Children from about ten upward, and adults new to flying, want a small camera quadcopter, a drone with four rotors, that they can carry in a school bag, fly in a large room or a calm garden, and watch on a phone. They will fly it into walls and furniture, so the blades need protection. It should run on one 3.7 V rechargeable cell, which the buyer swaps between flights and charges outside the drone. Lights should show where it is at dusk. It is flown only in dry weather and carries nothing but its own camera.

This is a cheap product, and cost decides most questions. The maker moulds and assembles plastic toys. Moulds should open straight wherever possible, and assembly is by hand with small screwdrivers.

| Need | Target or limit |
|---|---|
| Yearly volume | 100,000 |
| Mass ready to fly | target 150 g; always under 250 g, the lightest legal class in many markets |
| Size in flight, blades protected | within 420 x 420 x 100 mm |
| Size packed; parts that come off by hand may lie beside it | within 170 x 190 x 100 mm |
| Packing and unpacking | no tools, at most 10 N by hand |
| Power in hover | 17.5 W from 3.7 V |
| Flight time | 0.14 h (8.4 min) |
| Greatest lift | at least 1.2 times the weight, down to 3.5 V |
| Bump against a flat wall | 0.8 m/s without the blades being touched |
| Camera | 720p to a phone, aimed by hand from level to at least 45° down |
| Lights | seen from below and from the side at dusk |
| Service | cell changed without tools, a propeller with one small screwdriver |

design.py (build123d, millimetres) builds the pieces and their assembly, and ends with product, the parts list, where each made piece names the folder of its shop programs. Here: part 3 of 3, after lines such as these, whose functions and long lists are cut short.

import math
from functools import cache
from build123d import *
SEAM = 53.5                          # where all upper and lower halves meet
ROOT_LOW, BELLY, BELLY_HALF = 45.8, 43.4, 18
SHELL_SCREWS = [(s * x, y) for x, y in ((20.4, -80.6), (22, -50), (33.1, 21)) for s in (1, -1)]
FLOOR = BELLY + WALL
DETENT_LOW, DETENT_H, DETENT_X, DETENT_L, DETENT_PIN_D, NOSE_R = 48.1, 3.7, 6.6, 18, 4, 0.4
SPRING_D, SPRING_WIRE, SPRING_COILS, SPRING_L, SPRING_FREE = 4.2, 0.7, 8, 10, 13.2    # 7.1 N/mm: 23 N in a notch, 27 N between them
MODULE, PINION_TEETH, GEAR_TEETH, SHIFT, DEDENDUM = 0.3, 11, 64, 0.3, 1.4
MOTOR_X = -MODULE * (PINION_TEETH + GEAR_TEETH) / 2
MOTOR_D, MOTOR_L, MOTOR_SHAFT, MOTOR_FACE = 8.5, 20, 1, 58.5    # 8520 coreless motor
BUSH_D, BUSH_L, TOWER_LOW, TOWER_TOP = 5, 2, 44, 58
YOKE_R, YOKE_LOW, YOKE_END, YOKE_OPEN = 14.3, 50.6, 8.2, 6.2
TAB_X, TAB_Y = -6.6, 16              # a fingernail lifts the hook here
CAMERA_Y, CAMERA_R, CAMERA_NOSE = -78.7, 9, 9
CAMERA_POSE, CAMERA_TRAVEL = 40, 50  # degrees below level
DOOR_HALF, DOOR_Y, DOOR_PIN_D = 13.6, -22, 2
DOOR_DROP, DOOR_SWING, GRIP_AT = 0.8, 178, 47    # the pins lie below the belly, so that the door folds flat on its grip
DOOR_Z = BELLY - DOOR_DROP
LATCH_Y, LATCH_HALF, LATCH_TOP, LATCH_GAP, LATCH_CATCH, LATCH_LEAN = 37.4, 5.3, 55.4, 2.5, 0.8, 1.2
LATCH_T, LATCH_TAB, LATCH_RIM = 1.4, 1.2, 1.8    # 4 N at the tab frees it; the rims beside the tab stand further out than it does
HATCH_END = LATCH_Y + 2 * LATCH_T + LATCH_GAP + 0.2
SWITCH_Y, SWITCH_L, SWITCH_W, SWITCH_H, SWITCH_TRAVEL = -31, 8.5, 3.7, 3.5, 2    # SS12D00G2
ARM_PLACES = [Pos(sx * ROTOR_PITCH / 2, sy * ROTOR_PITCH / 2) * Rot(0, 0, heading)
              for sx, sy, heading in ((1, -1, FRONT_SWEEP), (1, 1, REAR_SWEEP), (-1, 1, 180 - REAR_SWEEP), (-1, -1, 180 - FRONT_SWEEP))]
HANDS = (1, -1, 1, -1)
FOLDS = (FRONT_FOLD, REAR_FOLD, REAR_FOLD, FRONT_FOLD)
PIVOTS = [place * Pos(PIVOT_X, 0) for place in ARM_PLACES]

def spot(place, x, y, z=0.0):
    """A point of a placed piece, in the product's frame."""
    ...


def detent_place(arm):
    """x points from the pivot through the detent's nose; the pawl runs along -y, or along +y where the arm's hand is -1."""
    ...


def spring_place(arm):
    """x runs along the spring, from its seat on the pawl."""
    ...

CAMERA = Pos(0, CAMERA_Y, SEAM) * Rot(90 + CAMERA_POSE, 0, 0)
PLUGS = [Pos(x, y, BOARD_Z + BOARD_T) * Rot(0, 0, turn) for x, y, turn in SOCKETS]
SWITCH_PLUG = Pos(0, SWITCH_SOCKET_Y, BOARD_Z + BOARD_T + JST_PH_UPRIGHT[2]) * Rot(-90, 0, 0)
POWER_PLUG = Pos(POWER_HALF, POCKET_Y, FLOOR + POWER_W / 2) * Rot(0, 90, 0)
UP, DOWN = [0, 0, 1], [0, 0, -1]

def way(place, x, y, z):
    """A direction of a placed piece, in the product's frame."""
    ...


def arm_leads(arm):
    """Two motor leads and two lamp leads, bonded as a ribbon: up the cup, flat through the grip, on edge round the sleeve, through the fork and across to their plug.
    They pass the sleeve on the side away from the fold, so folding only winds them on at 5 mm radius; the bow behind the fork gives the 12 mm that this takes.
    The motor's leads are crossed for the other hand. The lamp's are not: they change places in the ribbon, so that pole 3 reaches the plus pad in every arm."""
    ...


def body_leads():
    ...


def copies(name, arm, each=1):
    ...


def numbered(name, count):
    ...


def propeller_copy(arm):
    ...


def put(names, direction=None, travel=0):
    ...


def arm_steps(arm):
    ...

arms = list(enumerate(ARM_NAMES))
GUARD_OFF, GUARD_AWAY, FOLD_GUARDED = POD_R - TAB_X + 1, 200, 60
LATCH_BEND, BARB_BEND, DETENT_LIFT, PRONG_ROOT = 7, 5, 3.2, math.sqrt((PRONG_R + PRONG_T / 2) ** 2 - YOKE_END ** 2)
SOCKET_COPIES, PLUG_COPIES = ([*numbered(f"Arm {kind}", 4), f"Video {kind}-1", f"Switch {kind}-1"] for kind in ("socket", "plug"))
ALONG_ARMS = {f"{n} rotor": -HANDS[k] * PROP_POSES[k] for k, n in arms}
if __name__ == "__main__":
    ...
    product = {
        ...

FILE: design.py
        "bodies": {
            "body": ["Bottom shell-1"],
            **{f"{n} arm": [c for name, each in (("Arm", 1), ("Arm cover", 1), ("Leg", 1), ("Lamp board", 1), ("Carrier", 1), ("Bush", 2), ("Motor", 1),
                                                 ("Arm screw", 1), ("Pod screw", 1), ("Leg screw", 1)) for c in copies(name, k, each)] for k, n in arms},
            **{f"{n} rotor": [propeller_copy(k)] + [f"{name}-{k + 1}" for name in ("Rotor shaft", "Thrust washer", "Main gear", "Propeller screw", "Spinner")] for k, n in arms},
            **{f"{n} armature": [f"Motor shaft-{k + 1}", f"Pinion-{k + 1}"] for k, n in arms},
            **{f"{n} guard": [f"Guard-{k + 1}"] for k, n in arms},
            **{f"{n} pawl": [f"Detent-{k + 1}"] for k, n in arms},
            "camera": ["Camera barrel-1", "Camera back-1", "Camera module-1", "Friction ring-1", "Friction ring-2"],
            "door": ["Battery door-1"],
            "slider": ["Switch slider-1"],
        },
        "joins": [
            *[[f"{a}-{k + 1}", f"{b}-{k + 1}", "press"] for k, _ in arms for a, b in (("Motor", "Carrier"), ("Motor shaft", "Pinion"), ("Rotor shaft", "Main gear"))],
            *[[c, f"Carrier-{k + 1}", "press"] for k, _ in arms for c in copies("Bush", k, 2)],
            *[[f"Spinner-{k + 1}", propeller_copy(k), "press"] for k, _ in arms],
            *[[c, "Flight board-1", "solder"] for c in SOCKET_COPIES],
            # A plug is held by its spring contacts and pulls out by hand
            *[[a, b, "press"] for a, b in zip(PLUG_COPIES + ["Power plug-1"], SOCKET_COPIES + ["Power socket-1"])],
            ["Camera back-1", "Camera barrel-1", "glue"],
            ["Foam ring-1", "Flight board-1", "glue"], ["Foam lid-1", "Foam ring-1", "glue"],
        ],
        "joints": [
            # A guard locks nothing: it is taken off, and the propellers are laid along their arms, only to make room for the full fold
            *[{"name": f"{n} fold", "type": "hinge", "on": "body", "moves": f"{n} arm", "at": spot(PIVOTS[k], 0, 0, SEAM), "axis": [0, 0, HANDS[k]], "range": [0, FOLDS[k]],
               "holds_by": [f"Detent-{k + 1}", f"Arm-{k + 1}"], "after": {f"{n} guard": GUARD_AWAY, **ALONG_ARMS}} for k, n in arms],
            *[{"name": f"{n} pawl", "type": "hinge", "on": "body", "moves": f"{n} pawl", "at": spot(detent_place(k), DETENT_X, -HANDS[k] * DETENT_L, DETENT_LOW),
               "axis": [0, 0, -HANDS[k]], "range": [0, DETENT_LIFT]} for k, n in arms],
            *[{"name": f"{n} rotor", "type": "hinge", "on": f"{n} arm", "moves": f"{n} rotor", "at": spot(ARM_PLACES[k], 0, 0, TOWER_TOP), "axis": [0, 0, HANDS[k]]} for k, n in arms],
            *[{"name": f"{n} motor", "type": "hinge", "on": f"{n} arm", "moves": f"{n} armature", "at": spot(ARM_PLACES[k], MOTOR_X, 0, MOTOR_FACE), "axis": [0, 0, HANDS[k]]} for k, n in arms],
            *[{"name": f"{n} guard", "type": "slide", "on": f"{n} arm", "moves": f"{n} guard", "at": spot(ARM_PLACES[k], YOKE_END, 0, YOKE_LOW), "axis": way(ARM_PLACES[k], 1, 0, 0),
               "range": [0, GUARD_AWAY], "comes_out": True, "after": {f"{n} barb {side}": BARB_BEND for side in (1, 2)}, "holds_by": [f"{n} barb 1", f"Arm-{k + 1}"]} for k, n in arms],
            {"name": "camera tilt", "type": "hinge", "on": "body", "moves": "camera", "at": [0, CAMERA_Y, SEAM], "axis": [1, 0, 0],
             "range": [-CAMERA_POSE, CAMERA_TRAVEL - CAMERA_POSE], "holds_by": ["Friction ring-1", "Bottom shell-1"]},
            {"name": "door", "type": "hinge", "on": "body", "moves": "door", "at": [0, DOOR_Y, DOOR_Z], "axis": [-1, 0, 0], "range": [0, DOOR_SWING],
             "after": {"latch": LATCH_BEND}, "holds_by": ["latch", "Bottom shell-1"], "lifted": True},
            {"name": "power", "type": "slide", "on": "body", "moves": "slider", "at": [0, SWITCH_Y, FLOOR], "axis": [1, 0, 0], "range": [0, SWITCH_TRAVEL],
             "holds_by": ["Switch slider-1", "Switch-1"]},
        ],
        "limbs": [{"name": "latch", "of": "Battery door-1", "box": [[-LATCH_HALF - 0.2, LATCH_Y + LATCH_T + 0.7, BELLY - LATCH_RIM], [LATCH_HALF + 0.2, HATCH_END + LATCH_CATCH + 0.2, LATCH_TOP - 2]],
                   "at": [0, HATCH_END - 0.2 - LATCH_T / 2 - LATCH_LEAN, LATCH_TOP - 2], "axis": [-1, 0, 0], "range": [0, LATCH_BEND]},
                  *[{"name": f"{n} barb {side}", "of": f"Guard-{k + 1}", "box": [[TAB_X - 1, min(s * 12, s * 18), YOKE_LOW - 1], [YOKE_END, max(s * 12, s * 18), SEAM]],
                     "at": spot(ARM_PLACES[k], YOKE_END, s * PRONG_ROOT, YOKE_LOW + 1), "axis": [0, 0, -s], "range": [0, BARB_BEND]} for k, n in arms for side, s in ((1, 1), (2, -1))]],
        "stops": [*[{"joint": f"{n} fold", "at": at, "between": [f"Arm-{k + 1}", "Bottom shell-1"]} for k, n in arms for at in (0, FOLDS[k])],
                  *[{"joint": f"{n} fold", "at": FOLDS[k], "between": [f"Arm cover-{k + 1}", "Top shell-1"]} for k, n in arms],
                  *[{"joint": "camera tilt", "at": at, "between": ["Camera barrel-1", "Bottom shell-1"]} for at in (-CAMERA_POSE, CAMERA_TRAVEL - CAMERA_POSE)],
                  {"joint": "door", "at": DOOR_SWING, "between": ["Battery door-1", "Bottom shell-1"]}],
        "followers": [{"joint": f"{n} pawl", "between": [f"Detent-{k + 1}", f"Arm-{k + 1}"], "toward": -1} for k, n in arms],

        "springs": [{"copy": f"Detent spring-{k + 1}", "from": ["body", spot(spring_place(k), SPRING_L, 0)], "to": [f"{n} pawl", spot(spring_place(k), 0, 0)]} for k, n in arms],
        "couples": [{"follows": f"{n} motor", "drive": f"{n} rotor", "ratio": -GEAR_TEETH / PINION_TEETH, "between": [f"Pinion-{k + 1}", f"Main gear-{k + 1}"]} for k, n in arms],
        # 1.3 mN m x 64 / 11 x 0.87 at the peak, for which a motor needs 3.3 V. A propeller takes 6.2 mN m and lifts 66 g at 7000 rpm; hovering takes 4 mN m at 5600 rpm.
        # With 55 mohm in cell, plugs and leads, the four lift 264 g on a full cell, 249 g at 3.7 V and 229 g at 3.5 V
        "drives": [{"joint": f"{n} rotor", "by": [f"Motor-{k + 1}", f"Motor shaft-{k + 1}"], "rated": 0.0045, "peak": 0.0065, "speed": 42000} for k, n in arms],
        "balances": True,
        # Rails. VBAT: the cell, 3.7 V, 4.7 A in hover and 10.3 A in bursts, through the BT2.0 plug and AWG 22 leads to the four motors and to VSW.
        # VSW: VBAT behind the slide switch, which has a plug of its own; 0.45 A, for the regulator, the lamps and the video module. 3.0 V: the regulator, 60 mA, for controller, sensors and radio.
        # Motors: each on a low-side MOSFET with a 2 A freewheel diode and a 20 mohm shunt, by poles 1 and 2 of its arm's plug. Lamps: one common MOSFET, by poles 3 and 4.
        # The controller reads the shunts, holds each motor to 2.5 A, at the start too, and stops all four when one stays at that limit with little voltage: a jammed rotor.
        # Gyro, accelerometer, barometer and radio are on the flight board. Video module: the fifth plug (VSW, ground, serial); camera: its flat cable.
        # Stop: the handset's command makes the controller drive every gate low; with the switch off, resistors hold them low. There are no brakes, encoders or fans.
        # Protection: the cell's own board cuts off at a short and when flat. The cell is charged outside the product.
        "cables": [lead for k, _ in arms for lead in arm_leads(k)] + body_leads(),
        "order": [
            put(["Bottom shell-1"]), put(["Battery door-1"], UP, 18), put(["Switch-1", "Switch slider-1"], UP, 16), put(["Battery tray-1"], UP, 16),
            put(["Video module-1"], UP, 12), put(numbered("Tray screw", 2) + numbered("Video screw", 2), UP, 14),
            {"group": "flight board", "steps": [put(["Flight board-1"]), put(SOCKET_COPIES + ["Foam ring-1"], UP, 8), put(["Foam lid-1"], UP, 8)]},
            put(["@flight board"], UP, 16), put(numbered("Board screw", 4), UP, 18),
            # Each pawl goes on its pin with its spring squeezed
            *[step for k, _ in arms for step in ({"group": f"pawl {k + 1}", "steps": [put([f"Detent-{k + 1}"]), put([f"Detent spring-{k + 1}"], way(spring_place(k), 1, 0, 0), 4)]},
                                                 put([f"@pawl {k + 1}"], UP, 14))],
            *[step for k, _ in arms for step in (*arm_steps(k), put([f"@arm {k + 1}"], UP, 30))],
            {"group": "camera", "steps": [put(["Camera barrel-1"]), put(["Camera module-1"], way(CAMERA, 0, 0, -1), 18), put(["Camera back-1"], way(CAMERA, 0, 0, -1), 12),
                                          put(["Friction ring-1"], [1, 0, 0], 5), put(["Friction ring-2"], [-1, 0, 0], 5)]},
            put(["@camera"], UP, 24),
            *[put([copy], way(place, 0, -1, 0), 6) for copy, place in zip(PLUG_COPIES, PLUGS + [SWITCH_PLUG])],
            {"group": "top", "steps": [put(["Top shell-1"]), put(["Top band-1"], UP, 26), put(numbered("Band screw", 2), DOWN, 26)]},
            put(["@top"], UP, 40), put(numbered("Shell screw", len(SHELL_SCREWS) + len(PIVOTS)) + numbered("Cheek screw", 2), DOWN, 18),
            put([propeller_copy(k) for k, _ in arms], UP, 10), put(numbered("Propeller screw", 4), UP, 10), put(numbered("Spinner", 4), UP, 5),
            *[put([f"Guard-{k + 1}"], way(ARM_PLACES[k], 1, 0, 0), GUARD_OFF) for k, _ in arms],
            {"group": "supply", "steps": [put(["Power socket-1"]), put(["Power plug-1"], way(POWER_PLUG, 0, 0, -1), 6)]},
            *[{**put([name], DOWN, 16), "aside": dict.fromkeys(("Battery door-1", "latch"), [0, 0, -40])} for name in ("Battery-1", "@supply")],
        ],
        "show": [
            {"move": {"power": SWITCH_TRAVEL, "camera tilt": -CAMERA_POSE}, "seconds": 0.8},
            {"light": True, "seconds": 0.3},
            {"move": {name: 1080 + turn for name, turn in ALONG_ARMS.items()}, "seconds": 2.5, "steady": True},
            *[{"move": {f"{n} fold": FOLD_GUARDED * n.startswith(pair) for _, n in arms}, "seconds": 1} for pair in ("front", "rear")],
            {"move": {**{f"{n} fold": 0 for _, n in arms}, "camera tilt": 0}, "seconds": 1},
        ],
        "spec": {"grams": 150, "volts": 3.7, "watts": 17.5, "run_hours": 0.14},
    }
